**Background**

We make driverless trucks and sell them through dealers. Their customers run small factories and warehouses where pallets move between floor, line and low racks all day, among people on foot. They need a driverless counterbalanced pallet stacker that takes loads without anything but its forks going under them.

**Goals**

- Lift 1,500 kg, at a load centre of 500 mm, to 3,000 mm, in 40 s or less.
- Travel at 5 km/h laden, and climb dock slopes of 3 %.
- Turn with a 1,200 x 1,000 mm pallet, carried lengthwise, in an aisle of 3,800 mm.
- Set pallets down within 15 mm of their place.
- Work 6 hours on a charge and recharge without help.
- Let a dealer change the battery without taking off the mast.

**Constraints**

- With forks down: 3,000 mm long, 1,250 mm wide and 2,600 mm high at most. The first 600 mm behind the fork faces must pass under beams at 1,800 mm.
- Mass without load: 3,300 kg at most.
- The truck's restoring moment must be at least 1.4 times the rated load's tipping moment.
- Forks must be exchangeable to ISO 2328 class 2.
- Our wall chargers give 100 A at 24 V. They press on the truck's left side, seen from behind: two power contacts one above the other, 96 mm apart, and between them two pilot contacts side by side, 83 mm apart, all centred 397 mm above the floor.
- ISO 3691-4 applies. Floors are dry indoor concrete.
- Volume is 200 trucks a year. Production cost should stay under €40,000.

**Design reasoning**

**The load hangs ahead of the wheels**

The load centre is 500 mm ahead of the fork faces, so every millimetre between those faces and the load axle costs ballast. I put the load wheels outboard of the carriage instead of behind it. The axle then lies only 125 mm behind the faces, and the rated load tips with 1,500 x 0.625 = 938 kg m.

The truck weighs 2,900 kg. I estimate its centre of mass 570 mm behind the load axle, which restores 1,653 kg m. The ratio is 1.76. Each load wheel carries about 18 kN laden, on a tyre rated for 20 kN.

**Ballast from plate**

Cast iron would need patterns and, at 7.2 against 7.85 kg/dm³, about 9 % more room. I use flame-cut mild steel. A slab 150 mm thick, about 720 kg, stands behind the battery. Seven more weights sit on and under the drive plate, round the drive. They need only cutting, drilling and paint.

**A mast that stays under 1,800 mm**

The forks rise 2,955 mm from their lowest place. A two-stage mast would need a ram stroke of 1,478 mm. With rollers 376 mm apart, its channels would end above 2,000 mm and miss the beam limit. Three nested stages need a stroke of 985 mm. Their highest point is 1,598 mm with the forks down.

The price is a threefold force. Load, carriage and forks come to about 1,740 kg, so the rams push 3 x 17.1 kN plus about 4 kN for the stages, or 55 kN. Two 50 mm bores at 180 bar and 95 % give 67 kN. A 40 s lift takes 55 kN x 0.985 m / 40 s = 1.4 kW, so a bought 3 kW power unit has room for losses.

Each chain to the inner stage pulls about 17.6 kN. Leaf chain BL566 breaks at 100 kN, a factor of 5.7. The load alone puts 14.7 x 685 / 376 / 2 = 13.4 kN on a carriage roller. I estimate the worst roller, in the inner stage, at 16.7 kN, so I buy combined rollers for 23 kN. The channels are rolled sections, sawn to length, and drilled where they carry rollers. Flame-cut ties hold the two channels of the outer stage together, and those of the middle stage.

**Tilt against the chassis**

The mast turns on two 40 mm pins at its foot, 2° forward and 4° back. Load and mast need about 13 kN m. Two 50/28 cylinders pulling 575 mm above the pivot give 26 kN m.

**One wheel drives, steers and brakes**

Driving both load wheels would brake better with the forks leading, but it doubles motors, gearboxes and brakes. The cost aim decides for one steered drive wheel at the rear, with two sprung castors beside it.

- *Turning.* At 90° of steering the truck turns about the middle of its load axle. The bumper's corner sweeps 1,496 mm and the pallet's 1,416 mm. With 200 mm of clearance that makes 3,112 mm.
- *Traction.* At 2 % rolling drag, level travel laden needs 108 N m at the wheel, and a 3 % slope 270 N m. The 2.5 kW motor through 24:1 gives 205 N m rated and 430 N m peak, and runs up to 6 km/h.
- *Steering.* Empty, the tyre carries about 15 kN, within its 18 kN. Turning it on the spot takes roughly 0.7 x 15.1 kN x 80 mm / 4 = 211 N m. The servo motor, its 80:1 gearbox and the 31:90 gear pair give 250 N m. Backlash of 0.4 mm at 135 mm radius lets the drive wheel stray 3 mm in each metre.

The slewing bearing's seat must be flat, and its distance from the steering motor's bore sets the gear mesh. Machining the whole welded chassis for that would need a large machine. I cut both features in one set-up in a separate 30 mm drive plate. It lies on four shims and is held by eight M12 screws and two dowels.

**Seeing people and walls**

The navigation lidar looks out at about 2,300 mm, over people and the lowered mast. A lower one would lose the walls behind people and loaded pallets. Two safety scanners hang at the hood's corners, and a safety edge runs round three sides.

No safety scanner looks toward the forks, where the load would blind it. So the truck travels hood first and creeps forks first at 0.3 m/s. Laden that is 198 J. About 3 kN of braking grip stops it in some 70 mm, after the reaction time.

**Plate, sheet and formed covers**

At 200 a year, castings and injection moulds don't pay. The chassis is mostly S355 plate, laser- or plasma-cut and welded. Cabinet and tower are folded sheet of 2 and 3 mm with thicker tapped plates behind the screws. Hood, deck and battery lid are vacuum-formed ABS, which needs one-sided tools and sides with 2.6° of draft. The cabinet's hollow end frames are sintered PA12, with wide screw holes because they shrink unevenly.

Wheel gearbox, drive wheel, motors, cylinders, forks, battery, controllers and sensors are bought. The forks come with their hooks, certified for 1,250 kg each.

**Charge, oil and signals**

The battery is lithium iron phosphate, 24 V and 200 Ah. It takes the charger's 100 A, half its capacity an hour, which a lead-acid battery would not. Over 6 hours its 4.8 kWh allows an average of 0.8 kW.

The charging plate is milled acetal with copper contacts let in. A contactor keeps the power contacts dead until the pilot contacts meet the charger.

The lift rams stand on the outer mast, so no hose climbs with the forks. One hose reaches the mast and a fixed pipe feeds both rams. The carriage's power and data come from a spring reel with 4 m of cable. Harnesses to the cabinet run inside ducts on its legs.

**Assembly and service**

The slab is lowered into the welded chassis first, then the drive plate goes in. Controllers follow, then the drive unit from below, weights, castors, power unit and load wheels. The complete mast is pinned on from the front. Bumper, deck and cabinet come next, and the battery and hood last.

The battery is hoisted out between mast and cabinet. Four lid screws, four foot screws and one connector free it for the hoist.

**Check against the brief**

- 1,500 kg to 3,000 mm: 3,003 mm empty. Tyres and chains give under load and may use up the 3 mm. To be tested. Where they do, the chains are drawn in at their anchors at assembly, until the laden forks reach 3,000 mm; the lowered forks then stand higher by as much.
- Lift in 40 s: power suffices; to be tested.
- 5 km/h laden and 3 % slope: met by calculation, the speed hood first only, the slope on peak torque, with 2.2 kN of pull on about 3 kN of grip.
- Aisle: met, 3,112 of 3,800 mm.
- Only forks under the load: met, the load tyres end 20 mm behind the fork faces.
- Placing within 15 mm: to be tested.
- 6 hours: to be tested. Laden travel takes 108 N m x 11.1 rad/s = 1.2 kW at the wheel, above the 0.8 kW average, so the duty cycle must be worked out first, and the battery enlarged if it needs more. Recharging without help: to be tested at the charger.
- Battery change with the mast in place: met, 210 mm of battery in a gap of 404 mm.
- Size: met, 2,653 x 1,130 x 2,324 mm of 3,000 x 1,250 x 2,600 mm. Beam limit: met, 1,598 of 1,800 mm.
- Mass: met, 2,900 of 3,300 kg, to be confirmed on the scales.
- Moment ratio: 1.76 against 1.4, on the estimated centre of mass, to be confirmed by weighing. An evenly loaded 1,200 mm pallet has its centre at 600 mm, which leaves 1.52.
- ISO 2328 forks: met. Hooks and bars are class 2, and the sensor forks are the standard's type B, which reaches 152 mm below the carriage. The lower bar therefore sits at 152 + 8 = 160 mm, and the forks clear the floor by 8 mm; with the bar at 150 mm they would touch it. The backrest must be unbolted before they slide off. Charger contacts: met, on the left at 397 mm, 96 and 83 mm apart.
- ISO 3691-4: to be tested.
- Cost: not costed. Plate ballast, the single drive, formed covers and bought units serve it.

The weak spots are my own trade-offs. The load wheels have no brakes, so grip is poor with the forks leading, and that direction stays slow. Load tyres have only about 10 % in hand, and 6 % (18.9 kN) with the load centre at 600 mm. Braking and off-centre loads must be added before release, and a stronger tyre chosen if they pass 20 kN. I estimate 190 MPa at the corners of the sheave windows in the inner mast's top tie, to be tested. Every lift repeats it, so fatigue must be worked out too, and the 15 mm tie thickened if it falls short. Forks must be moved by hand to their inner notches for 800 mm wide pallets.

design.py (build123d, millimetres) builds the pieces and their assembly, and ends with product, the parts list, where each made piece names the folder of its shop programs. Its other words: bodies: what moves as one, the first standing still; joins: how the copies of a body hold; joints: a tree, each at 0 in the pose drawn; stops: copies that meet at the end of a range; loops: pins that close a linkage; couples: gears, screws, belts and cables; rolls: how it runs on the floor; cables: drawn only; order: each copy with the way it comes from, and how far; show: about six seconds of the product at work; along: threaded on before the wire is fixed; carries: the load of its use; yearly: how many are made in a year; spec: the ratings, loads, sizes and flows of such a product; drives: what moves each axis; tools: tool points with their payload; unit: two parts of one bought reducer or screw. Part 1 of 7:

FILE: design.py
"""Driverless counterbalanced pallet stacker, 1500 kg to 3000 mm.

x runs from the forks to the hood, with zero at the load axle; the charging plate is on the left, -y.
"""
import functools
import math

from build123d import *


X, Y, Z = Vector(1, 0, 0), Vector(0, 1, 0), Vector(0, 0, 1)
SIDES = (-1, 1)
DRILL_CONE = 1 / math.tan(math.radians(59))  # depth of a drill's point, in radii
PITCH = {3: 0.5, 4: 0.7, 5: 0.8, 6: 1.0, 8: 1.25, 10: 1.5, 12: 1.75, 16: 2.0, 20: 2.5, 22: 1.5}
CLEAR = {3: 3.4, 4: 4.5, 5: 5.5, 6: 6.6, 8: 9, 10: 11, 12: 13.5, 16: 17.5, 20: 22}
WASHER = {5: 1, 6: 1.6, 8: 1.6, 20: 3}  # thickness, ISO 7089
NEEDLE_PRESS, BALL_PRESS, SLIP = 0.04, 0.025, 0.02  # on the diameter: needle bearings in a ground bore, ball bearings (N7), rings that slide on
TYRE_PRESS = 0.19  # the tyre's steel band is sold smaller than its name, for 0.3 in all

# Chassis
BELLY, SIDE_IN, SIDE_T, BEAM_T, PAD_T = 76, 443, 15, 30, 8
SIDE_OUT = SIDE_IN + SIDE_T
SIDE_FRONT, SIDE_STEP, SIDE_TAIL = 190, 1024, 1085
EYE, EYE_D = (268, 975), 50
SKIRT_TOP, SKIRT_T, SKIRT_REAR, SKIRT_CREASE, SKIRT_ANGLE, SKIRT_R, COVER_HALF = 294, 10, 1256, 250, 21, 100, 170
FRONT_WALL, FRONT_T, MID_WALL, WALL_T, FLOOR_T = 353, 12, 790, 20, 25  # bulkheads and floor
BAY_FRONT, FLOOR_TOP = FRONT_WALL + FRONT_T, BELLY + FLOOR_T
DRIVE_PLATE, DRIVE_PLATE_T, POST_Y, POST_T, POST_FRONT = 367, 30, 153, 50, 1200
PLATE_TOP = DRIVE_PLATE + DRIVE_PLATE_T
PLATE_FRONT, PLATE_REAR, PLATE_HALF, PLATE_GAP = 828, 1228, 420, 4  # the drive plate is machined by itself, then screwed and dowelled to two ledges
FRONT_LEDGE, REAR_LEDGE, LEDGE_T = (60, 420), (40, 2 * POST_Y - POST_T), 30  # width and length
PLATE_SHIM, SHIM_BOLTS, PLATE_DOWEL, COUNTERBORE = (28, 80, 2), 25, (12, 60), (20, 13)  # shims are chosen so that the plate lies on all four seats
PLATE_SEATS = [(x, s * y) for x, y in ((848, 165), (1210, 80)) for s in SIDES]
PLATE_BOLTS = [(x, y + b * SHIM_BOLTS) for x, y in PLATE_SEATS for b in SIDES]
LEDGE_LOW = DRIVE_PLATE - PLATE_SHIM[2] - LEDGE_T
COVER_HOLES = [(s * POST_Y, z) for s in SIDES for z in (100, 269)]
BALLAST_HALF, SLAB_T, SLAB_SHOULDER, SLAB_NECK, SLAB_TOP = SIDE_IN - 5, 150, 640, 245, 920  # the slab that stands behind the battery
SLAB_BOLTS = [(s * 80, z) for s in SIDES for z in (200, 450)]
TAIL_T, TAIL_ROWS = 100, [(1210, 1160, 162), (1198, 1152, 130), (1180, 1138, 130)]  # weights on the drive plate: x of back and corner, radius round the drive
KEEL_T, KEEL_HALF, CORNER_T, CORNER_FRONT, TIE_ROD = 200, 423, 80, 1078, 660  # weights under the drive plate
TIE_RODS = [(x, s * y) for s in SIDES for x, y in ((1115, 270), (1105, 365))]
TAIL_TOP, KEEL_LOW = PLATE_TOP + len(TAIL_ROWS) * TAIL_T, DRIVE_PLATE - KEEL_T - CORNER_T
BATTERY, BATTERY_X, BATTERY_POLES = (210, 560, 630), 525, 65  # it is hoisted out between mast and cabinet
BATTERY_FEET = [(BATTERY_X + a * 70, s * 295) for a in SIDES for s in SIDES]
CONNECTOR, CONNECTOR_AT, CONNECTOR_POLES = (86, 110, 33), (-195, 1020), 22  # each half's width, length and thickness; y and z of the fixed one, on the front bulkhead
MINUS_BAR, MINUS_BAR_AT, BAR_PITCH = (160, 36, 34), (-120, 1030), 40  # on the front of the middle bulkhead
CHARGE_PORT, PORT_FLANGE, PORT_WINDOW, PORT_DEEP = (560, 960), (90, 120, 6), (54, 84), 50  # manual charging socket in the right side plate
PORT_BOLTS = [(a * 36, b * 51) for a in SIDES for b in SIDES]
CROSSBAR = (80, 50)
MAST_WAY, BAY_WAY, HOSE_WAY, FEED_WAY, PLATE_WAY, SKIRT_WAY = (-370, 1040), (-260, 1092), (330, 925), (-385, 870), (865, 240), (375, 202)  # cable and hose ways
CABLE_WAY, PLATE_HOLE, LEAD_WAY, LAMP_WAY, BAY_WINDOW, CHARGE_WINDOW, WINDOW_R = 36, 22, 14, 26, (300, 44), (130, 150), 20
GROMMETS = {  # the hole's width and height, and the length
    "Grommet": (CABLE_WAY, CABLE_WAY, 22), "Plate grommet": (PLATE_HOLE, PLATE_HOLE, 32), "Small grommet": (LEAD_WAY, LEAD_WAY, 11), "Lamp grommet": (LAMP_WAY, LAMP_WAY, 14),
    "Bay liner": (*BAY_WINDOW, 22), "Charging liner": (*CHARGE_WINDOW, 16)}

# Load wheels
WHEEL_D, WHEEL_W, HUB_D, WHEEL_Y, AXLE_D, SPIGOT_D, CHEEK_T, RING_W = 210, 90, 170, 492, 40, 35, 20, 3
AXLE_Z = WHEEL_D / 2
OUTER_CHEEK = 2 * WHEEL_Y - SIDE_IN
WHEEL_PLAY = 0.2  # the cheeks' gap holds +-1 after welding: a pack of 0.8 to 2.8 on the inner cheek makes it up, under wheel and axle alike
WHEEL_SHIM = OUTER_CHEEK - SIDE_IN - WHEEL_W - 2 * RING_W - WHEEL_PLAY
FENDER_TOP, FENDER_REAR, FENDER_OUT, FENDER_T, FENDER_R = 240, 140, 556, 10, 23
FENDER_RIB = (20, 120)  # thickness and height
CAP_D, CAP_T, CAP_BOLTS = 115, 8, 41
WHEEL_BEARING = (40, 80, 18)  # 6208
STRAP_X, STRAP_HOLES, STRAP_T = 168, (88, 108), 4

# Drive unit and castors
DRIVE_X, DRIVE_D, DRIVE_W, FLANGE_Z = 1030, 250, 80, 305
DRIVE_AXLE = DRIVE_D / 2
FORKS_FIRST = 300  # mm/s, the most that ISO 3691-4 allows toward a side without personnel detection
MODULE, RING_TEETH, PINION_TEETH, GEAR_W, BACKLASH = 3, 90, 31, 25, 0.2
PINION_Y = -MODULE * (RING_TEETH + PINION_TEETH) / 2
SLEW, SLEW_INNER_PCD, SLEW_OUTER_PCD, SLEW_BOLTS = (160, 295, 35), 184, 270, 12  # crossed-roller ring
SLEW_SEAT, REGISTER, MOTOR_SPIGOT = 3, 5, 80  # depths of the pilots in drive plate and motor adapter; the motor's spigot
SLEW_LOW, SLEW_WINDOW, SLEW_PILOT = DRIVE_PLATE + SLEW_SEAT - SLEW[2], 228, SLEW[1] + 0.05
NECK_D, NECK_TOP, NECK_PCD, ADAPTER_T, MOTOR_PCD, MOTOR_D, MOTOR_H = SLEW[0] - 0.04, 405, 120, 15, 202, 180, 240
ADAPTER_R, DOG_ANGLE, STOP_ANGLE, STEER_STOP = MOTOR_PCD / 2 + 11, 75, 105, (40, 25, 20)  # the dog on the adapter meets a stop 95 degrees to each side
MOTOR_Z = NECK_TOP + ADAPTER_T
COUNTER_Y, HELICAL_RATIO, BEVEL_RATIO, WHEEL_PCD = 75, 4, 6, 80
STEER_SHAFT, STEER_NECK, STEER_BOLTS, KEY = 25, 64, 34, (8, 7, 22)  # the neck brings the bearing down to the pinion
CASTOR, CASTOR_D, CASTOR_TRAIL, CASTOR_BOLTS = (950, 325), 125, 45, 50

# Power unit and controllers under the hood
FLANGE_BOLTS = [(a * 52, b * 52) for a in SIDES for b in SIDES]
PUMP, PUMP_BOLTS, PORTS, COILS = (925, 320, 770), (80, 25), [24 * k for k in range(-2, 3)], (-40, 0, 40)
PANEL, PANEL_T = (-415, 205, 500, 1060), 8
PANEL_BOLTS = [(y, z) for y in (PANEL[0] + 20, PANEL[1] - 20) for z in (PANEL[2] + 20, PANEL[3] - 20)]
EAR, EAR_T = 12, 7
UNITS = {  # width, height, depth; then y and z on the panel
    "Traction controller": (230, 165, 60, 20, 900), "Pump controller": (150, 120, 55, 70, 660), "Steering drive": (140, 100, 45, -300, 600),
    "Main contactor": (56, 90, 60, -275, 880), "Second contactor": (56, 90, 60, -185, 880), "Charge contactor": (56, 90, 60, -365, 880),
    "Main fuse": (90, 36, 34, -275, 1010), "Charge fuse": (90, 36, 34, -335, 970), "Steering fuse": (90, 36, 34, -140, 795), "Control fuse": (90, 36, 34, -170, 960),
    "Fuse box": (120, 50, 40, -130, 590), "Horn": (70, 70, 40, 90, 552), "Body junction": (150, 80, 50, -310, 745), "Safety module": (150, 80, 50, -118, 690)}
PRESSURE_PORT = (70, -20, -29)  # on the valve block, in the lift line

# Mast: three nested stages
MAST_REAR, CHANNEL, MAST_FOOT, MAST_TOP, OUTER_TOP, STROKE = 120, (139, 48, 15), 55, 1535, 1530, 985  # a track of 109 +-0.5
MAST_FRONT, MAST_X = MAST_REAR - CHANNEL[0], MAST_REAR - CHANNEL[0] / 2
OUTER_WEB, NEST = 362, CHANNEL[1] + 3
MIDDLE_WEB, INNER_WEB, CARRIAGE_WEB = (OUTER_WEB - k * NEST for k in (1, 2, 3))
ROLLER, ROLLER_Z, STUB_D, STUB_COLLAR = (71, 108.2, 31), (110, 486), 50, 2  # combined rollers for 23 kN: 16.7 at the rated load, 20.8 over a floor joint
SIDE_ROLLER, SIDE_PLAY = (34, 20), 0.2  # each is set to its web by an eccentric, over +-1.5
OVERTRAVEL = MAST_TOP - ROLLER[1] / 2 - ROLLER_Z[1] - STROKE  # then the upper rollers meet the head plate, or the inner channels' caps
TIE_T, OUTER_TIES, MIDDLE_TIES, TIE_GAP, TIE_REAR, INNER_TIE_T = 40, (420, 1240), (255, 1240), 212, 274, 15
SILL_T, HEAD_T, HEAD_HALF, HEAD_FRONT, HEAD_LOW, HEAD_WALL = 15, 50, 434, 67, 1487, 8
RAM, RAM_FOOT, RAM_TOP, RAM_D, RAM_BORE, RAM_ROD, RAM_PISTON = (97, 392), 258, 1480, 57, 50, 36, 400
RAM_NECK, RAM_SEAMS = 76, (392, 1116)
CLAMP_Z, CLAMP_SPAN = OUTER_TIES[1] + TIE_T / 2, 43
LOCK_BOLTS, LOCK_DISC, LOCK_T = [(127, 405), (77, 303)], (102, 365), 4
PIPE_D, PIPE_WALL, PIPE_OFF, PIPE_FOOT, PIPE_TOP, PIPE_X, PIPE_R, FEED_Y, FEED_D = 12, 1.5, 35, 395, 1104, 222, 24, -240, 6
STAY_Y, STAY_BAR, CLIP_X, CLIP_T = OUTER_WEB - CHANNEL[1] / 2, (25, 12), PIPE_X + 20, 2
CHAIN_X, SHEAVE_R, CHAIN_PITCH, LINK_H, LINKS = 156, 48, 15.875, 15, 7  # leaf chain BL566, ISO 4347
LOCK_NUT, TAKE_UP = 8, 22  # each anchor draws in so far: 44 a chain, more than 3 % of wear, and more than the two pitches by which it can be shortened
ANCHOR_BLOCK = LOCK_NUT + TAKE_UP
ANCHOR_PIN = ANCHOR_BLOCK + 24
ANCHOR_ROD, LONG_ROD, ANCHOR_SLEEVE, LONG_NUT = 70, 200, 55, 48
STAGE_SHEAVE, FORK_SHEAVE = (CHAIN_X + SHEAVE_R, 240, 1470), (CHAIN_X - SHEAVE_R, 150, 1490)
SHEAVE_W, SHEAVE_BEARING, SHIM, HANGER_T, KEEPER = 46, (35, 55, 36), (35, 45, 5), 12, 24  # needle bearing NA6907
HANGER_FOOT, HANGER_BOLTS = 65, (-82, -108)  # below the pin
TIE_WINDOW_R, HANGER_MARGIN = 15, 1  # the corners of the fork sheaves' windows, and the flat seat that is left beside the hangers
HANGER_Y = SHEAVE_W / 2 + 0.5 + HANGER_T / 2
LUG_Z = 200  # lower chain anchors
PIVOT, PIVOT_D, BUSH_D, FOOT_T, BUSH_FLANGE, PIVOT_LUG, PIVOT_KEEPER = (165, 125), 40, 48, 50, 8, 335, 27  # tilt pivot
TILT, TILT_Y, TILT_Z, TILT_FRONT, TILT_REAR, TILT_PIN, TILT_BUSH, TILT_LUG_T = (-2, 4), 343, 700, 245, 730, 25, 28, 20
SWITCH_Y, SWITCH_X, MAGNET_X, SENSOR_BOLTS, TILT_SENSOR = 150, 226, 196, 22, (243, -120)  # switches and tilt sensor on the mast
SENSOR_BLOCK = (20, 60, 16)
SLACK_Z, SWITCH_SHIM, SWITCH_SHIMS = 350, 1, 3  # the shims set each slack-chain switch 5 from its chain's plates
REEL_X, REEL_Y, REEL_FOOT, REEL_AXIS, ENCODER_X, ENCODER_Y, WIRE_X = 92, -20, 110, 110, 50, 114, 22
REEL_CASES = [(90, -23, 14), (150, 22, 56), (200, 56, 112)]  # slip ring, spring and drum: across, and from where to where ahead of the foot
REEL_OUTLET = (78, 78, 210)  # the cable lies in two layers on a core of 140

# Carriage and forks, ISO 2328 class 2: 407 high over lips of 13, which are 16 thick and slope at 20 degrees; type B forks reach 152 below it
CARRIAGE_X, CARRIAGE_LOW, CARRIAGE_H, LIP, BAR_T, FRAME_T, CARRIAGE_HALF, BAR_HALF = -85, 160, 407, 13, 20, 20, 435, 385
LIP_T, LIP_SLOPE = 16, 20
CARRIAGE_TOP, FRAME_REAR = CARRIAGE_LOW + CARRIAGE_H, CARRIAGE_X + BAR_T + FRAME_T
FORK_Y, FORK_W, FORK_T, FORK_LOW, FORK_TOP, FORK_END, TIP_L, HOOK_W = 309, 120, 40, 8, 595, -1175, 55, 60
NOTCHES = (FORK_Y, 248, 186)  # the inner pair centres the forks in an EN 13698-1 pallet
TIP_BOLTS, GROOVE, GROOVE_START, GROOVE_TOP, STRIP_T, LATCH_X, LATCH_D, HOOK_PLAY = (-38, 38), (6, 10), 150, 300, 5, 9, 12, 0.6
FORK_HEEL, FORK_EDGE = (25, 40), 3  # radii inside and outside: the forged heel is upset to 50
REST_X, REST_HALF, REST_TOP, REST_MID, REST_LOW, REST_BAR, REST_PITCH, REST_R = -80, 508, 983, 683, 430, (40, 8), 156, 50
REST_BOLTS = (365, 522)
BOX_Z, CAMERA_Z, HEEL_Z, HEEL_PLATE = 470, 380, 70, (90, 8)  # junction box, pallet camera, and the pallet switch at the height of a pallet's block

# Hood and deck
HOOD_FRONT, HOOD_FOOT, HOOD_HALF, HOOD_WALL, HOOD_DRAFT, HOOD_ROOT = 890, 296, 442, 3.2, 2.6, 850
HOOD_ROWS = [  # x and z of the centre line, z at the root, lean, half widths of flat and recess, fall of the facet, corner radius
    (1251, 240, 240, 1, 252, 0, 66, 82), (1247, 380, 380, 3, 252, 0, 64, 80), (1238, 520, 520, 6, 254, 225, 58, 74), (1220, 655, 640, 10, 264, 238, 51, 66),
    (1194, 785, 745, 13, 275, 250, 46, 58), (1163, 895, 835, 17, 285, 259, 42, 52), (1134, 985, 905, 20, 293, 266, 40, 46), (1107, 1056, 960, 24, 300, 273, 38, 42),
    (1075, 1113, 1005, 37, 305, 279, 34, 37), (1034, 1154, 1040, 54, 308, 282, 28, 32), (985, 1178, 1068, 73, 309, 283, 20, 27), (928, 1188, 1092, 84, 309, 283, 13, 24),
    (862, 1194, 1114, 85, 309, 283, 10, 22)]
RECESS_DEEP, RECESS_BEVEL, RECESS_CORNER, RIM_R = 20, 18, 42, 9
HOOD_SCREW_Z, DIMPLE_X = 358, 1234
HOOD_PIN, HOOD_PIN_D, HOOD_HOOK_T = (880, 1040), 16, 3
DECK_ROWS = [(340, 1110), (455, 1145), (570, 1169), (685, 1184), (800, 1190), (915, 1191)]  # x, crown
DECK_FRONT, DECK_REAR, DECK_LOW, DECK_WALL = FRONT_WALL + 2, HOOD_FRONT - 2, 1075, 4.4
CONSOLE, CONSOLE_FRONT, CONSOLE_X = 1171, 760, 856
CONSOLE_HOLES = {"Disconnect": -75, "Console key": 70, "Battery gauge": -185, "Service socket": 185, "Blanking cover": -15}
DECK_LUG, DECK_DIMPLE, CONSOLE_BOLT, DUCT = (400, 360), 1108, 240, (830, 391)
DECK_SEAM, DECK_ARM, SHOULDER, SHELF_T = 689, (650, 360), 1135, 5  # the battery's lid and what carries it
ARM_TOP = SHOULDER + SIDE_T
LID_DIMPLES = [(*DECK_LUG, DECK_DIMPLE), (*DECK_ARM, ARM_TOP + DECK_WALL)]

# Legs and cabinet
LEG_T, LEG_KNEE, LEG_LEAN, LEG_CAP_T = 15, 1208, 9, 8
DUCT_HALF, DUCT_WEB, DUCT_LOW, DUCT_T = 30, DUCT[1] - 21, 1245, 5
LEG_BOLTS = [(x, z) for x in (653, 840) for z in (1073, 1115)]
CAB_FRONT, CAB_REAR, CAB_LOW, CAB_TOP, CAB_HALF, CAB_R, SHEET = 678, 915, 1428, 1828, 415, 52, 2
NUT_PLATE, END_WALL_T, RACK_T = 6, 5, 4  # tapped plates in the cabinet and the tower
CAB_BOLTS = [(x, 368) for x in (735, 880)]
END_DEEP, END_INSET, END_X, END_STOP_Z, SPEAKER_Z, POCKET, POCKET_DEEP = 31, (35, 29), 772, 1524, 1683, 72, 26
END_BOLTS = [(END_X + a * 83, z) for a in SIDES for z in (1447, 1774)]
END_FRAME_HOLE = 5.5  # wide for M4, as a sintered frame shrinks unevenly; the steel cover lies over it
SPEAKER, SPEAKER_BOLTS = (126, 120, 10), [(a * 53, b * 50) for a in SIDES for b in SIDES]
DOOR_HALF, DOOR_LOW, DOOR_TOP, DOOR_GAP, SCREEN, SCREEN_Z, LATCH = 284, 1441, 1765, 1, (265, 178), 1603, (245, 1600)
HINGE_Z, HINGE_HOLES, HINGE_PIN = (1526, 1678), (13, 13), 5
DOOR_OPEN, DOOR_LAP, DOOR_STAY, DOOR_STAY_R = 120, 8, (24, 4), 60  # the stay hooks behind the sill of the open door
BUTTON_HOLE = 22.5  # IEC 60947-5-1
LAMPS, CAB_KEY, CAB_STOP = [(361, 1685 - 84 * k) for k in range(3)], (-343, 1657), (-343, 1543)
WORK_LIGHT = (380, 1590)
RACK_X, RACK, RAIL_Z, COMPUTER, BOARD_AT, BOARD = 688, (270, 1455, 1752), 1520, (200, 110, 60, -135, 1680), (135, 1675), (160, 100)
RACK_BOLTS = [(s * 255, z) for s in SIDES for z in (1470, 1742)]
BOARD_PLUGS = [(28 * (k - 2), v) for v in (-38, 38) for k in range(5)]
BOARD_T, STANDOFF = 1.6, 10
BOARD_HOLES = [(a * 74, b * 44) for a in SIDES for b in SIDES]
MODULES = {"Terminal row": (130, -165), "Converter": (55, -60), "Safety controller": (90, 30), "Network switch": (50, 120), "Radio": (50, 190)}  # width and y

# Tower
TOWER_X, BASE, ARCH_W, ARCH_D, ARCH_T, ARCH_R = 778, (150, 534, 5), 85, 50, 3, 80
ARCH_FOOT, ARCH_KNEE, ARCH_TOP, ARCH_HALF, ARCH_CROWN = CAB_TOP + BASE[2], 1888, 2100, 252, 176
BASE_BOLTS = [(TOWER_X + a * 58, s * 165) for a in SIDES for s in SIDES]
ARCH_WAY = ARCH_HALF - ARCH_D / 2
BOX_FRONT, BOX_SEAM, BOX_REAR, BOX_HALF, BOX_LOW, BOX_TOP, SLOT_Z, SLOT = 690, 854, 870, 82, ARCH_TOP + 5, 2277, 2207, (46, 9)
LIDAR_X, SHELF_Z, GUARD_Z, POSTS = 800, 2170, 2317, [(722, k * 48) for k in (-1, 0, 1)]
GUARD_T, GUARD_TUBE, SPACER_TUBE, LIDAR_WAY = 3, (8, 1.5), (20, 5), (720, 0)
LIDAR_BOLTS = [(LIDAR_X + a * 40, s * 58) for a in SIDES for s in SIDES]
BRACKET_Z, BRACKET_T, BRACKET_WAY, BRACKET_BOLTS, SPOT_X, EYE_X = 2021, 5, 2078, [(s * 44, z) for s in SIDES for z in (2068, 2088)], 925, 960
ANTENNA, ANTENNA_TOP, STAY_Z = (773, 359), 1998, 1867
ANTENNA_HOLES, SIDE_HOLES = [(a * 30, b * 18) for a in SIDES for b in SIDES], [(BOX_SEAM - 5, z) for z in (2152, 2206)]

# Bumper and scanners
BUMPER_Z, BUMPER_T, BUMPER_FRONT, RAIL_HALF, RAIL_REAR, RAIL_R, RAIL_BAR, EDGE = 54, 6, 385, 522, 1380, 80, (12, 25), (37, 28)
BUMPER_LUG = (1208, 285)
BUMPER_BOLTS = [(x, s * (SIDE_OUT + BEAM_T / 2)) for s in SIDES for x in (420, 680, 930)] + [(BUMPER_LUG[0], s * BUMPER_LUG[1]) for s in SIDES]
BUMPER_SEAM, BRIDGE_FRONT, SEAM_HOLES = 276, 1262, (1313, 25)  # two corner plates and a bridge; a hole to each side of a seam
SCANNER, SCANNER_BACK, GUARD_FRONT, GUARD_LOW, SCANNER_BOLTS = (1309, 468), 42, 1030, 217, [(s * 28, z) for s in SIDES for z in (142, 188)]
SCANNER_WAY = 196
SCANNER_FOOT, SCANNER_WINDOW, SCANNER_TOP, DISPLAY = 62, (88, 130), 204, (44, 12, 148)
GUARD_SHEET, FLAP_Y, FLAP_LENGTH, FLAP_ANGLE, FLAP_R = 4, 372, (168, 92), 16, 8  # the guard's inner corner is bent down, square to the skirt

# Charging plate
CHARGE_AT, CHARGE, CHARGE_BOX, CHARGE_T, CHARGE_BOLTS, CONTACT_T = (562, 397), (424, 200), 62, 20, 127, 10
POWER_CONTACT, POWER_PITCH, PILOT_CONTACT, PILOT_PITCH = (315, 40), 96, (68, 26), 83
TERMINALS, TERMINAL_WAY, CABLE_LUG = [(0, b * POWER_PITCH / 2) for b in SIDES], 32, (10, 2, 16)  # the lug's reach, palm and barrel
CONTACT_BOLTS = [(a * 80, b * POWER_PITCH / 2) for a in SIDES for b in SIDES] + [(a * PILOT_PITCH / 2, 0) for a in SIDES]


# ---------------------------------------------------------------- features

def rounded(corners):
    """A closed wire through corners (u, v) or (u, v, radius)."""
    points, ends, edges = [Vector(c[0], c[1]) for c in corners], [], []
    for k, (point, corner) in enumerate(zip(points, corners)):
        if len(corner) > 2 and corner[2]:
            a, b = (points[k - 1] - point).normalized(), (points[(k + 1) % len(points)] - point).normalized()
            half, r = math.radians(a.get_angle(b)) / 2, corner[2]
            ends.append((point + a * (r / math.tan(half)), point + (a + b).normalized() * (r / math.sin(half) - r), point + b * (r / math.tan(half))))
        else:
            ends.append((point,))
    for end, following in zip(ends, ends[1:] + ends[:1]):
        if len(end) > 1:
            edges.append(Edge.make_three_point_arc(*end))
        if (following[0] - end[-1]).length > 1e-6:
            edges.append(Edge.make_line(end[-1], following[0]))
    return Wire(edges)


def outline(corners, mode=Mode.ADD):
    add(Face(rounded(corners)), mode=mode)


def both(corners, across=1):
    """Half an outline and its mirror image; across is the coordinate that changes its sign."""
    return list(corners) + [tuple(-v if k == across else v for k, v in enumerate(c)) for c in corners[::-1]]


def beside(corners, distance):
    """An open line of corners moved to its left, with concentric radii."""
    points, out = [Vector(c[0], c[1]) for c in corners], []
    ways = [(b - a).normalized() for a, b in zip(points, points[1:])]
    for point, corner, a, b in zip(points, corners, ways[:1] + ways, ways + ways[-1:]):
        moved = point + Z.cross(a + b) * (distance / (1 + a.dot(b)))
        out.append((moved.X, moved.Y, corner[2] - math.copysign(1, a.cross(b).Z) * distance if len(corner) > 2 and corner[2] else 0))
    return out


def strip(corners, thickness):
    """The section of a bent sheet or bar, about its middle line."""
    outline(beside(corners, thickness / 2) + beside(corners, -thickness / 2)[::-1])


def circles(points, d):
    with Locations(*points):
        Circle(d / 2, mode=Mode.SUBTRACT)


def windows(points, width, height, r):
    with Locations(*points):
        RectangleRounded(width, height, r, mode=Mode.SUBTRACT)


def block(x, y, z, mode=Mode.ADD, r=0, along=Axis.Z):
    """A box between two values on each axis, its edges along one axis rounded by r."""
    box = Solid.make_box(x[1] - x[0], y[1] - y[0], z[1] - z[0], Plane((x[0], y[0], z[0])))
    add(box.fillet(r, box.edges().filter_by(along)) if r else box, mode=mode)


def rods(points, along, d, length, mode=Mode.ADD):
    add([Solid.make_cylinder(d / 2, length, Plane(Vector(p), z_dir=along)) for p in points], mode=mode)


def drill(points, along, d, depth):
    rods(points, along, d, depth, Mode.SUBTRACT)


def cutter(points, along, profile):
    tool = Solid.revolve(Face(Wire.make_polygon([(r, 0, z) for r, z in profile])), 360, Axis.Z)
    add([Plane(Vector(p), z_dir=along).location * tool for p in points], mode=Mode.SUBTRACT)


def tap(points, along, d, depth):
    """Blind tapped holes: the core runs on for three pitches and ends in the drill's point."""
    core, floor = round(d - PITCH[d], 1) / 2, depth + 3 * PITCH[d]
    cutter(points, along, [(0, 0), (d / 2, 0), (d / 2, depth), (core, depth), (core, floor), (0, floor + core * DRILL_CONE)])


def countersink(points, along, d, depth):
    """Clearance holes for ISO 10642 screws."""
    rim, r = 1.12 * d, CLEAR[d] / 2
    cutter(points, along, [(0, 0), (rim, 0), (r, rim - r), (r, depth), (0, depth)])


def ring_of(pcd, count, z, start=0, centre=(0, 0)):
    turns = [math.radians(start + 360 * k / count) for k in range(count)]
    return [(centre[0] + pcd / 2 * math.cos(t), centre[1] + pcd / 2 * math.sin(t), z) for t in turns]


def turned(profile):
    """A round piece about z, from its half section (r, z)."""
    with BuildPart() as part:
        with BuildSketch(Plane.XZ):
            outline(profile)
        revolve(axis=Axis.Z)
    return part.part


def tube(d, wall, length):
    return turned([(d / 2 - wall, 0), (d / 2, 0), (d / 2, length), (d / 2 - wall, length)])


def sleeve(bore, outside, width, lead=0.5):
    """The half section of a ring with lead-ins."""
    a, b = bore / 2, outside / 2
    return [(a + lead, 0), (b - lead, 0), (b, lead), (b, width - lead), (b - lead, width), (a + lead, width), (a, width - lead), (a, lead)]


def teeth(count):
    """The outline of a spur gear, 20 degrees, with a tooth on +x."""
    pitch_r = MODULE * count / 2
    base, root, tip = pitch_r * math.cos(math.radians(20)), pitch_r - 1.25 * MODULE, pitch_r + MODULE
    involute = lambda r: math.tan(math.acos(min(base / r, 1))) - math.acos(min(base / r, 1))
    half = lambda r: (math.pi * MODULE / 2 - BACKLASH) / (2 * pitch_r) + involute(pitch_r) - involute(r)
    polar = lambda r, angle: Vector(r * math.cos(angle), r * math.sin(angle))
    low, edges = max(base, root), []
    radii = [low + (tip - low) * (k / 4) ** 1.5 for k in range(5)]
    for k in range(count):
        middle, step = 2 * math.pi * k / count, 2 * math.pi / count
        edges += [Edge.make_spline([polar(r, middle + way * half(r)) for r in radii]) for way in SIDES]
        edges += [Edge.make_line(polar(root, middle + way * half(low)), polar(low, middle + way * half(low))) for way in SIDES if low > root]
        edges.append(Edge.make_three_point_arc(*(polar(tip, middle + way * half(tip)) for way in (-1, 0, 1))))
        edges.append(Edge.make_three_point_arc(polar(root, middle + half(low)), polar(root, middle + step / 2), polar(root, middle + step - half(low))))
    return Face(Wire(edges))


def handed(part, side):
    """The right-hand piece as it is, or its left-hand mirror image."""
    with BuildPart() as result:
        add(part)
        if side < 0:
            mirror(about=Plane.XZ, mode=Mode.REPLACE)
    return result.part


# ---------------------------------------------------------------- chassis

def side_plate(charging):
    with BuildPart() as part:
        with BuildSketch(Plane.XZ):
            outline([(FENDER_REAR, BELLY), (FENDER_REAR, 205), (255, 205, 10), (255, 304, 10), (SIDE_FRONT, 304, 12), (SIDE_FRONT, SIDE_STEP, 5), (330, SIDE_STEP, 15),
                     (362, 1094, 8), (600, 1156, 1300), (850, 1160, 120), (962, 1118, 70), (1004, 760, 4000), (1005, SKIRT_TOP, 70), (SIDE_TAIL, SKIRT_TOP), (SIDE_TAIL, BELLY)])
            circles([EYE], EYE_D)
            circles(LEG_BOLTS, 10)
            if charging:
                circles([(CHARGE_AT[0] + a * CHARGE_BOLTS, CHARGE_AT[1]) for a in SIDES], 8)
                windows([CHARGE_AT], *CHARGE_WINDOW, WINDOW_R)
            else:
                circles([(CHARGE_PORT[0] + u, CHARGE_PORT[1] + v) for u, v in PORT_BOLTS], 6)
                windows([CHARGE_PORT], *PORT_WINDOW, 8)
        extrude(amount=SIDE_T / 2, both=True)
    return part.part


def make_left_side_plate():
    return side_plate(True)


def make_right_side_plate():
    return side_plate(False)


def make_eye_pad():
    with BuildPart() as part:
        with BuildSketch(Plane.XZ):
            outline([(SIDE_FRONT, 926, 5), (SIDE_FRONT, SIDE_STEP, 5), (314, SIDE_STEP, 5), (314, 926, 5)])
            circles([EYE], EYE_D)
        extrude(amount=PAD_T / 2, both=True)
    return part.part


def make_side_beam():
    with BuildPart() as part:
        with BuildSketch(Plane.XZ):
            outline([(FENDER_REAR, BELLY), (FENDER_REAR, 212), (560, 212, 1800), (990, 274, 22), (990, 160, 300), (968, BELLY)])
        extrude(amount=BEAM_T / 2, both=True)
        tap([(x, 0, BELLY) for x, y in BUMPER_BOLTS[:3]], Z, 8, 18)
    return part.part


def make_inner_cheek():
    """Carries the inner end of the load axle and the mast's pivot pin."""
    with BuildPart() as part:
        with BuildSketch(Plane.XZ):
            outline([(-42, 58, 25), (-42, 170, 40), (0, FENDER_TOP), (FRONT_WALL, FENDER_TOP), (FRONT_WALL, BELLY), (90, BELLY, 100), (30, 58, 60)])
            circles([(0, AXLE_Z)], SPIGOT_D)
            circles([PIVOT], PIVOT_D)
        extrude(amount=CHEEK_T / 2, both=True)
    return part.part


def make_pivot_lug():
    """Carries the inner end of the mast's pivot pin."""
    with BuildPart() as part:
        with BuildSketch(Plane.XZ):
            nose, step = PIVOT[0] - 33, FRONT_WALL - CROSSBAR[0]
            outline([(nose, PIVOT[1] - 36, 28), (nose, PIVOT[1] + 32, 28), (FRONT_WALL, 200), (FRONT_WALL, BELLY + CROSSBAR[1]), (step, BELLY + CROSSBAR[1]), (step, BELLY)])
            circles([PIVOT], PIVOT_D)
            circles([(PIVOT[0] + PIVOT_KEEPER, PIVOT[1])], 6)
        extrude(amount=CHEEK_T / 2, both=True)
    return part.part


def make_outer_cheek():
    with BuildPart() as part:
        with BuildSketch(Plane.XZ):
            top, rear = FENDER_TOP - FENDER_T, FENDER_REAR - FENDER_T
            outline([(0, top), (rear, top, FENDER_R), (rear, BELLY), (-66, 32, 55), (-66, 135, 60)])
            circles([(0, AXLE_Z)], AXLE_D)
            circles([(0, AXLE_Z + s * CAP_BOLTS) for s in SIDES], 10)
        extrude(amount=FENDER_T / 2, both=True)
    return part.part


def make_fender():
    with BuildPart() as part:
        with BuildSketch(Plane.XZ):
            top, rear = FENDER_TOP - FENDER_T / 2, FENDER_REAR - FENDER_T / 2
            strip([(0, top), (rear, top, FENDER_R + FENDER_T / 2), (rear, BELLY)], FENDER_T)
        extrude(amount=(FENDER_OUT - SIDE_IN) / 2, both=True)
    return part.part


def make_fender_rib():
    """Spans from cheek to cheek behind the tyre, and takes the outer cheek's load to the side beam."""
    with BuildPart() as part:
        Box(FENDER_RIB[0], OUTER_CHEEK - SIDE_IN, FENDER_RIB[1])
    return part.part


def make_gusset():
    """Ties the wheel housing to the side plate."""
    with BuildPart() as part:
        with BuildSketch():
            outline([(5, 427, 5), (5, 455, 10), (105, 500, 20), (255, SIDE_OUT), (255, 427)])
        extrude(amount=SIDE_T / 2, both=True)
    return part.part


def make_crossbar():
    with BuildPart() as part:
        Box(CROSSBAR[0], 2 * (SIDE_IN - CHEEK_T), CROSSBAR[1])
    return part.part


def make_front_bulkhead():
    with BuildPart() as part:
        with BuildSketch(Plane.YZ):
            outline(both([(SIDE_IN, BELLY), (SIDE_IN, 1070), (425, 1070, 8), (425, 1098, 10), (309, 1110, 200)], 0))  # the lid lies on its top edge
            windows([(s * TILT_Y, TILT_Z + 10) for s in SIDES], 84, 110, 20)
            circles([MAST_WAY, FEED_WAY], CABLE_WAY)
            circles([(CONNECTOR_AT[0] + v, CONNECTOR_AT[1] + u) for u, v in unit_bolts(*CONNECTOR[:2])], 6)
        extrude(amount=FRONT_T)
    return part.part


def make_middle_bulkhead():
    with BuildPart() as part:
        with BuildSketch(Plane.YZ):
            outline(both([(SIDE_IN, BELLY), (SIDE_IN, 1070), (425, 1070, 8), (425, SHOULDER, 10), (275, SHOULDER, 5), (255, CONSOLE - DECK_WALL, 5)], 0))
            windows([BAY_WAY], *BAY_WINDOW, WINDOW_R)
            windows([HOSE_WAY], 150, 150, 25)
            circles(PANEL_BOLTS, 8)
            circles(SLAB_BOLTS, CLEAR[12])
            circles([(MINUS_BAR_AT[0] + u, MINUS_BAR_AT[1] + v) for u, v in unit_bolts(*MINUS_BAR[:2])], 6)
            circles([(PUMP[1] + s * PUMP_BOLTS[0], PUMP[2] + a * PUMP_BOLTS[1]) for s in SIDES for a in SIDES], 10)
        extrude(amount=WALL_T)
        tap([(WALL_T / 2, s * CONSOLE_BOLT, CONSOLE - DECK_WALL) for s in SIDES], -Z, 6, 16)
        tap([(WALL_T / 2, s * DECK_ARM[1], SHOULDER) for s in SIDES], -Z, 8, 16)
    return part.part


def make_floor():
    with BuildPart() as part:
        with BuildSketch():
            outline(both([(BAY_FRONT, SIDE_IN), (MID_WALL, SIDE_IN)]))
            circles(BATTERY_FEET, 8)
        extrude(amount=FLOOR_T)
    return part.part


def make_drive_plate():
    with BuildPart() as part:
        with BuildSketch():
            back, tongue = POST_FRONT - PLATE_GAP, REAR_LEDGE[1] / 2 - PLATE_GAP
            outline(both([(PLATE_FRONT, PLATE_HALF, 10), (HOOD_FRONT, PLATE_HALF), (1130, 405, 60), (back, 240), (back, tongue, PLATE_GAP), (PLATE_REAR, tongue, 6)]))
            circles(PLATE_BOLTS, CLEAR[12])
            circles(PLATE_SEATS[:2], PLATE_DOWEL[0])  # H7
            circles([(DRIVE_X, 0)], SLEW_WINDOW)
            circles([(DRIVE_X, PINION_Y)], STEER_NECK)  # H7, bored with the ring's pilot: the two set the mesh
            circles([PLATE_WAY], PLATE_HOLE)
            circles(TIE_RODS, 20)
            circles([p[:2] for p in ring_of(SLEW_OUTER_PCD, SLEW_BOLTS, 0, 15, (DRIVE_X, 0))], CLEAR[10])
            circles([(DRIVE_X + a * STEER_BOLTS, PINION_Y + s * STEER_BOLTS) for a in SIDES for s in SIDES], 8)
            circles([(CASTOR[0] + a * CASTOR_BOLTS, s * CASTOR[1] + b * CASTOR_BOLTS) for s in SIDES for a in SIDES for b in SIDES], CLEAR[10])
        extrude(amount=DRIVE_PLATE_T)
        drill([(DRIVE_X, 0, 0)], Z, SLEW_PILOT, SLEW_SEAT)  # the slewing ring's seat and pilot, flat to 0.05
        drill([(*p, DRIVE_PLATE_T) for p in PLATE_BOLTS], -Z, *COUNTERBORE)
    return part.part


def ledge(front, size, bolts, dowels=()):
    with BuildPart() as part:
        with BuildSketch():
            outline(both([(front, size[1] / 2), (front + size[0], size[1] / 2)]))
            circles(bolts, 12)
            if dowels:
                circles(dowels, PLATE_DOWEL[0])  # H7
        extrude(amount=LEDGE_T)
    return part.part


def make_front_ledge():
    """Carries the drive plate on the middle bulkhead."""
    return ledge(MID_WALL + WALL_T, FRONT_LEDGE, PLATE_BOLTS[:4], PLATE_SEATS[:2])


def make_rear_ledge():
    """Ties the rear posts, and carries the drive plate's tongue."""
    return ledge(POST_FRONT - PLATE_GAP, REAR_LEDGE, PLATE_BOLTS[4:])


def make_plate_shim():
    with BuildPart() as part:
        with BuildSketch():
            RectangleRounded(*PLATE_SHIM[:2], 3)
            circles([(0, b * SHIM_BOLTS) for b in (-1, 0, 1)], CLEAR[12])
        extrude(amount=-PLATE_SHIM[2])
    return part.part


def make_plate_dowel():
    r, length = PLATE_DOWEL[0] / 2, PLATE_DOWEL[1]
    return turned([(0, 0), (0.8 * r, 0), (r, 0.2 * r), (r, length - 0.2 * r), (0.8 * r, length), (0, length)])


def make_steering_stop():
    with BuildPart() as part:
        Box(*STEER_STOP, align=(Align.MIN, Align.CENTER, Align.MIN))
    return part.part


def make_rear_post():
    with BuildPart() as part:
        with BuildSketch(Plane.XZ):
            rear, seat, top = SKIRT_REAR - SKIRT_T, DIMPLE_X - HOOD_WALL, PLATE_TOP
            outline([(POST_FRONT, BELLY), (rear, BELLY), (rear, SKIRT_TOP - 6), (seat, SKIRT_TOP + 10), (seat, top), (POST_FRONT, top)])
        extrude(amount=POST_T / 2, both=True)
        tap([(rear, 0, z) for y, z in COVER_HOLES[:2]], -X, 8, 18)
        tap([(seat, 0, HOOD_SCREW_Z)], -X, 6, 16)
    return part.part


def skirt_line(inset=0.0):
    """The plan of the right skirt, from the side plate to the wheel cover."""
    corner = SKIRT_REAR - (SIDE_OUT - SKIRT_CREASE) * math.tan(math.radians(SKIRT_ANGLE))
    return beside([(SIDE_TAIL, SIDE_OUT), (corner, SIDE_OUT, SKIRT_R), (SKIRT_REAR, SKIRT_CREASE, 30), (SKIRT_REAR, COVER_HALF)], -inset)


SKIRT_OUT = X.rotate(Axis.Z, SKIRT_ANGLE)
SKIRT_HOLE, FLAP_ROOT = (Vector(SKIRT_REAR - (y - SKIRT_CREASE) * math.tan(math.radians(SKIRT_ANGLE)), y, z) for y, z in (SKIRT_WAY, (FLAP_Y, GUARD_LOW)))


def make_skirt(side):
    with BuildPart() as part:
        with BuildSketch(Plane.XY.offset(BELLY)):
            strip(skirt_line(SKIRT_T / 2), SKIRT_T)
        extrude(amount=SKIRT_TOP - BELLY)
        drill([SKIRT_HOLE], -SKIRT_OUT, LEAD_WAY, SKIRT_T)
    return handed(part.part, side)


def make_left_skirt():
    return make_skirt(-1)


def make_right_skirt():
    return make_skirt(1)


def make_hood_pin():
    return turned([(0, 0), (HOOD_PIN_D / 2, 0), (HOOD_PIN_D / 2, 25), (0, 25)])


def make_wheel_cover():
    with BuildPart() as part:
        with BuildSketch(Plane.YZ):
            outline(both([(80, 98, 20), (118, BELLY, 20), (COVER_HALF - 1, BELLY, 2), (COVER_HALF - 1, SKIRT_TOP, 2)], 0))
        extrude(amount=SKIRT_T)
        countersink([(SKIRT_T, y, z) for y, z in COVER_HOLES], -X, 8, SKIRT_T)
    return part.part


def make_bumper_lug():
    with BuildPart() as part:
        with BuildSketch():
            reach = (SKIRT_REAR - BUMPER_LUG[0]) * math.cos(math.radians(SKIRT_ANGLE)) - (BUMPER_LUG[1] - SKIRT_CREASE) * math.sin(math.radians(SKIRT_ANGLE)) - SKIRT_T
            outline(both([(-16, 20, 10), (reach, 20)]))
            circles([(0, 0)], 8)
        extrude(amount=WALL_T)
    return part.part


def deck_lug(reach, bolted=False):
    with BuildPart() as part:
        with BuildSketch():
            outline(both([(-reach, 18), (16, 18, 10)]))
            circles([(0, 0)], 6)
            if bolted:
                circles([(WALL_T / 2 - reach, 0)], CLEAR[8])
        extrude(amount=SIDE_T)
    return part.part


def make_deck_lug():
    return deck_lug(DECK_LUG[0] - BAY_FRONT)


def make_deck_arm():
    return deck_lug(MID_WALL + WALL_T - DECK_ARM[0], True)


def make_deck_rail():
    """Lies under the seam between lid and deck."""
    with BuildPart() as part:
        with BuildSketch(Plane.YZ):
            outline(both([(375, ARM_TOP), (375, 1173, 4), (305, 1178)], 0))
        extrude(amount=WALL_T / 2, both=True)
    return part.part


def make_console_shelf():
    """Takes the blow on the disconnect."""
    with BuildPart() as part:
        with BuildSketch():
            outline(both([(MID_WALL + WALL_T, 250), (DECK_REAR - 4, 250, 8)]))
            circles([(CONSOLE_X, y) for y in CONSOLE_HOLES.values()], 24)
        extrude(amount=-SHELF_T)
    return part.part


def make_grommet(name):
    """A flange, a rib that is squeezed in the hole, and a sleeve."""
    width, height, length = GROMMETS[name]
    with BuildPart() as part:
        for grow, low, high, mode in ((2, -2, 0, Mode.ADD), (0.3, 0, 3, Mode.ADD), (-0.2, 3, length, Mode.ADD), (-2.2, -2, length, Mode.SUBTRACT)):
            with BuildSketch(Plane.XY.offset(low)):
                if width == height:
                    Circle(width / 2 + grow)
                else:
                    RectangleRounded(width + 2 * grow, height + 2 * grow, WINDOW_R + grow)
            extrude(amount=high - low, mode=mode)
    return part.part


def tilt_lug(reach):
    with BuildPart() as part:
        with BuildSketch(Plane.XZ):
            outline(both([(-reach, 50), (31, 26, 26)]))
            circles([(0, 0)], TILT_BUSH)
        extrude(amount=TILT_LUG_T / 2, both=True)
    return part.part


def make_chassis_lug():
    return tilt_lug(MID_WALL - TILT_REAR)


def make_lug_bush():
    return turned(sleeve(TILT_PIN, TILT_BUSH + 0.04, TILT_LUG_T, 0.3))


def make_ballast_slab():
    """Stands on the floor, and is screwed to the middle bulkhead."""
    with BuildPart() as part:
        with BuildSketch(Plane.YZ):
            outline(both([(BALLAST_HALF, FLOOR_TOP, 15), (BALLAST_HALF, SLAB_SHOULDER, 10), (SLAB_NECK, SLAB_SHOULDER, 10), (SLAB_NECK, SLAB_TOP, 10)], 0))
        extrude(amount=-SLAB_T)
        tap([(0, *p) for p in SLAB_BOLTS], -X, 12, 26)
        tap([(-SLAB_T / 2, s * (SLAB_NECK - 60), SLAB_TOP) for s in SIDES], -Z, 20, 34)  # for lifting eyes
    return part.part


def tail_weight(back, corner, room):
    """A horseshoe behind the drive, inside the hood."""
    with BuildPart() as part:
        with BuildSketch():
            outline(both([(1078, 236, 8), (1042, 245, 8), (1042, 408, 10), (corner, 408, 50), (back, 235, 40)]))
            circles([(DRIVE_X, 0)], 2 * room)
            circles(TIE_RODS, CLEAR[20])
        extrude(amount=TAIL_T)
    return part.part


def make_low_weight():
    return tail_weight(*TAIL_ROWS[0])

def make_middle_weight():
    return tail_weight(*TAIL_ROWS[1])


def make_top_weight():
    return tail_weight(*TAIL_ROWS[2])


KEEL_BACK = [(1088, 245, 8), (1095, 172, 40), (1170, 118, 20), (1194, 118, 8), (1194, 186, 6), (1236, 186, 8), (1236, 250, 8), (1172, 256, 8), (1170, 375, 30), (1122, KEEL_HALF, 30)]


def keel_weight(front, thickness):
    """Hangs under the drive plate, clear of the drive's and the castor's sweep."""
    with BuildPart() as part:
        with BuildSketch():
            outline(KEEL_BACK + front)
            circles(TIE_RODS[2:], CLEAR[20])
        extrude(amount=thickness / 2, both=True)
    return part.part


def make_keel_weight():
    return keel_weight([(820, KEEL_HALF, 10), (820, 272, 10), (880, 272, 10), (880, 395, 10), (1020, 395, 10), (1020, 245, 10)], KEEL_T)


def make_corner_weight():
    return keel_weight([(CORNER_FRONT, KEEL_HALF, 10), (CORNER_FRONT, 262, 10)], CORNER_T)


def make_battery():
    with BuildPart() as part:
        (length, width, height) = BATTERY
        block((-length / 2, length / 2), (-width / 2, width / 2), (0, height), r=10)
        block((-length / 2 + 20, length / 2 - 20), (-width / 2 - 28, width / 2 + 28), (0, 7))
        block((-length / 2 + 15, length / 2 - 15), (-width / 2 + 15, width / 2 - 15), (height, height + 4), r=10)
        rods([(BATTERY_POLES, y, height) for y in (-220, -140)], Z, 26, 22)
        rods([(BATTERY_POLES, -60, height)], Z, 16, 18)
        for side in SIDES:  # lifting eyes
            block((-25, 25), (side * 200 - 4, side * 200 + 4), (height - 10, height + 50), r=10, along=Axis.Y)
            drill([(0, side * 200 - 4, height + 26)], Y, 25, 8)
        drill([(x - BATTERY_X, y, 0) for x, y in BATTERY_FEET], Z, CLEAR[8], 7)
    return part.part


PLUG_NOSE = (CONNECTOR[0] - 14, 45, CONNECTOR[2] - 17)


def make_battery_socket():
    """The half of the battery's connector that stays on the truck."""
    with BuildPart() as part:
        width, length, depth = CONNECTOR
        ears(width, length, 6)
        block((-width / 2, width / 2), (-length / 2, length / 2), (EAR_T, depth), r=5, along=Axis.Y)
        block((-PLUG_NOSE[0] / 2, PLUG_NOSE[0] / 2), (length / 2 - PLUG_NOSE[1], length / 2), (EAR_T + 5, EAR_T + 5 + PLUG_NOSE[2]), Mode.SUBTRACT, 3, Axis.Y)
    return part.part


def make_battery_plug():
    """The half on the battery's leads, with the handle that pulls it."""
    with BuildPart() as part:
        width, length, depth = CONNECTOR
        block((-width / 2, width / 2), (length / 2, 1.5 * length), (EAR_T, depth), r=5, along=Axis.Y)
        block((-PLUG_NOSE[0] / 2, PLUG_NOSE[0] / 2), (length / 2 - PLUG_NOSE[1], length / 2), (EAR_T + 5, EAR_T + 5 + PLUG_NOSE[2]), r=3, along=Axis.Y)
        with BuildSketch(Plane.XY.offset(depth)):
            with Locations((0, 1.5 * length)):
                RectangleRounded(110, 100, 15)
                with Locations((0, 18)):
                    RectangleRounded(86, 36, 10, mode=Mode.SUBTRACT)
        extrude(amount=10)
    return part.part


BAR_STUDS = [Vector(BAR_PITCH * (k - 1.5), 0, MINUS_BAR[2]) for k in range(4)]


def make_minus_bar():
    """An insulated bar, where the returns of both chargers join the truck's."""
    with BuildPart() as part:
        width, height, depth = MINUS_BAR
        ears(width, height, 6)
        block((-width / 2, width / 2), (-12, 12), (EAR_T, 20))
        rods(BAR_STUDS, -Z, 14, depth - 20)
    return part.part


def make_charging_socket():
    """Its flange, the flap over its contacts, and its body behind the plate."""
    with BuildPart() as part:
        (width, height, flange), (across, up) = PORT_FLANGE, PORT_WINDOW
        block((-width / 2, width / 2), (-height / 2, height / 2), (0, flange), r=8)
        block((-across / 2 - 2, across / 2 + 2), (-up / 2 - 2, up / 2 + 2), (flange, flange + 12), r=10)
        rods([(-20, -up / 2 - 2, flange + 6)], X, 10, 40)
        block((1 - across / 2, across / 2 - 1), (1 - up / 2, up / 2 - 1), (-PORT_DEEP, 0), r=8)
        drill([(*p, 0) for p in PORT_BOLTS], Z, CLEAR[6], flange)
    return part.part


def make_strap_block():
    with BuildPart() as part:
        with BuildSketch(Plane.XZ):
            outline(both([(12, BELLY + 2, 2), (12, 120, 2)], 0))
            circles([(0, z) for z in STRAP_HOLES], 5)
        extrude(amount=12)
    return part.part


def make_strap_holder():
    """Takes a trailing antistatic strap where the floor calls for one; the drive tyre conducts."""
    with BuildPart() as part:
        with BuildSketch(Plane.YZ):
            strip([(-STRAP_T / 2, 120), (-STRAP_T / 2, 43, 6), (-22, 43)], STRAP_T)
        extrude(amount=10, both=True)
        drill([(0, 0, z) for z in STRAP_HOLES], -Y, CLEAR[5], STRAP_T)
    return part.part


# ---------------------------------------------------------------- load wheels

SEAT, BEARING_W, RIM, JOURNAL = (WHEEL_BEARING[1] - BALL_PRESS) / 2, WHEEL_BEARING[2], (HUB_D + TYRE_PRESS) / 2, (AXLE_D - SLIP) / 2
HUB = [(SEAT + 1, 0), (RIM - 1, 0), (RIM, 1), (RIM, WHEEL_W - 1), (RIM - 1, WHEEL_W), (SEAT + 1, WHEEL_W), (SEAT, WHEEL_W - 1),
       (SEAT, WHEEL_W - BEARING_W), (SEAT - 4, WHEEL_W - BEARING_W), (SEAT - 4, BEARING_W), (SEAT, BEARING_W), (SEAT, 1)]
AXLE_SPAN = OUTER_CHEEK + FENDER_T - SIDE_IN
AXLE = [(0, -CHEEK_T), (SPIGOT_D / 2 - 1, -CHEEK_T), (SPIGOT_D / 2 - 0.02, 1 - CHEEK_T), (SPIGOT_D / 2 - 0.02, WHEEL_SHIM), (JOURNAL - 1, WHEEL_SHIM), (JOURNAL, WHEEL_SHIM + 1),
        (JOURNAL, AXLE_SPAN), (18, AXLE_SPAN), (18, AXLE_SPAN + 13), (17, AXLE_SPAN + 14), (0, AXLE_SPAN + 14)]
PULLER = (8, 16)  # thread and depth in the axle's end
DISTANCE_RING = sleeve(AXLE_D + 0.2, 50, RING_W)
BEARING_SPACER = sleeve(AXLE_D + 0.2, 50, WHEEL_W - 2 * BEARING_W)


def make_wheel_hub():
    return turned(HUB)


def make_load_tyre():
    return turned([(HUB_D / 2, 0), (WHEEL_D / 2, 0, 6), (WHEEL_D / 2, WHEEL_W, 6), (HUB_D / 2, WHEEL_W)])


def make_load_axle():
    with BuildPart() as part:
        add(turned(AXLE))
        tap([(0, 0, AXLE_SPAN + 14)], -Z, *PULLER)
    return part.part


def make_axle_cap():
    with BuildPart() as part:
        with BuildSketch():
            Circle(CAP_D / 2)
            circles([(0, 0)], 36.3)
            circles([(0, s * CAP_BOLTS) for s in SIDES], CLEAR[10])
            circles([(s * CAP_BOLTS, 0) for s in SIDES], 8)
        extrude(amount=CAP_T)
    return part.part


def make_distance_ring():
    return turned(DISTANCE_RING)


def shim_pack(bore, thickness):
    """Shim rings DIN 988, drawn as one"""
    return turned(sleeve(bore + 0.1, bore + 10, thickness, 0.1))


def make_wheel_shim():
    return shim_pack(SPIGOT_D, WHEEL_SHIM)


def make_bearing_spacer():
    return turned(BEARING_SPACER)


@functools.cache
def make_race(size, outer):
    """The inner or outer ring of a rolling bearing (bore, outside, width)."""
    bore, outside, width = size
    middle = (bore + outside) / 2
    return turned(sleeve(middle + 0.1, outside, width) if outer else sleeve(bore, middle, width))


# ---------------------------------------------------------------- drive unit

RING_TIP, PINION_TIP = MODULE * (RING_TEETH / 2 + 1), MODULE * (PINION_TEETH / 2 + 1)
RING_H = SLEW_LOW - FLANGE_Z
RING_BLANK = [(SLEW[0] / 2 + 0.5, 0), (RING_TIP, 0), (RING_TIP, GEAR_W), (108, GEAR_W), (108, RING_H), (SLEW[0] / 2 + 0.5, RING_H), (SLEW[0] / 2, RING_H - 0.5), (SLEW[0] / 2, 0.5)]
PINION_BLANK = [(STEER_SHAFT / 2 + 0.5, 0), (PINION_TIP, 0), (PINION_TIP, GEAR_W), (STEER_SHAFT / 2 + 0.5, GEAR_W), (STEER_SHAFT / 2, GEAR_W - 0.5), (STEER_SHAFT / 2, 0.5)]
KEYWAY = STEER_SHAFT / 2 + 3.3  # DIN 6885
ADAPTER = [(SLEW[0] / 2 + 0.5, -REGISTER), (ADAPTER_R - 0.5, -REGISTER), (ADAPTER_R, 0.5 - REGISTER), (ADAPTER_R, ADAPTER_T - 0.5), (ADAPTER_R - 0.5, ADAPTER_T),
           (MOTOR_SPIGOT / 2 + 0.5, ADAPTER_T), (MOTOR_SPIGOT / 2, ADAPTER_T - 0.5), (MOTOR_SPIGOT / 2, 0), (SLEW[0] / 2, 0), (SLEW[0] / 2, 0.5 - REGISTER)]  # both pilots H7
DOG_WAY = X.rotate(Axis.Z, DOG_ANGLE)
DOG = DOG_WAY * ADAPTER_R + Z * (ADAPTER_T - REGISTER) / 2
INPUT_SHAFT = [(0, 262), (14.5, 262), (14.5, 280), (12.5, 280), (12.5, 340), (20, 340), (20, 400), (12.5, 400), (12.5, 360), (0, 360)]
COUNTERSHAFT = [(0, 172), (9, 172), (13, 200), (15, 200), (15, 262), (59.5, 262), (59.5, 280), (0, 280)]
OUTPUT_SHAFT = [(0, 8), (25, 8), (25, 20), (52, 20), (52, 38), (25, 38), (25, 89), (73, 89), (73, 104), (22, 110), (22, 138), (0, 138)]


def grown(profile, play):
    """The room that a shaft of this half section runs in."""
    return [(0 if r < play else r, z) for r, z, _ in beside([(-1, profile[0][1]), *profile[1:-1], (-1, profile[-1][1])], -play)]


def make_ring_gear():
    with BuildPart() as part:
        add(turned(RING_BLANK))
        extrude(teeth(RING_TEETH), RING_H, dir=Z, mode=Mode.INTERSECT)
        drill(ring_of(SLEW_INNER_PCD, SLEW_BOLTS, RING_H), -Z, CLEAR[10], RING_H)
    return part.part
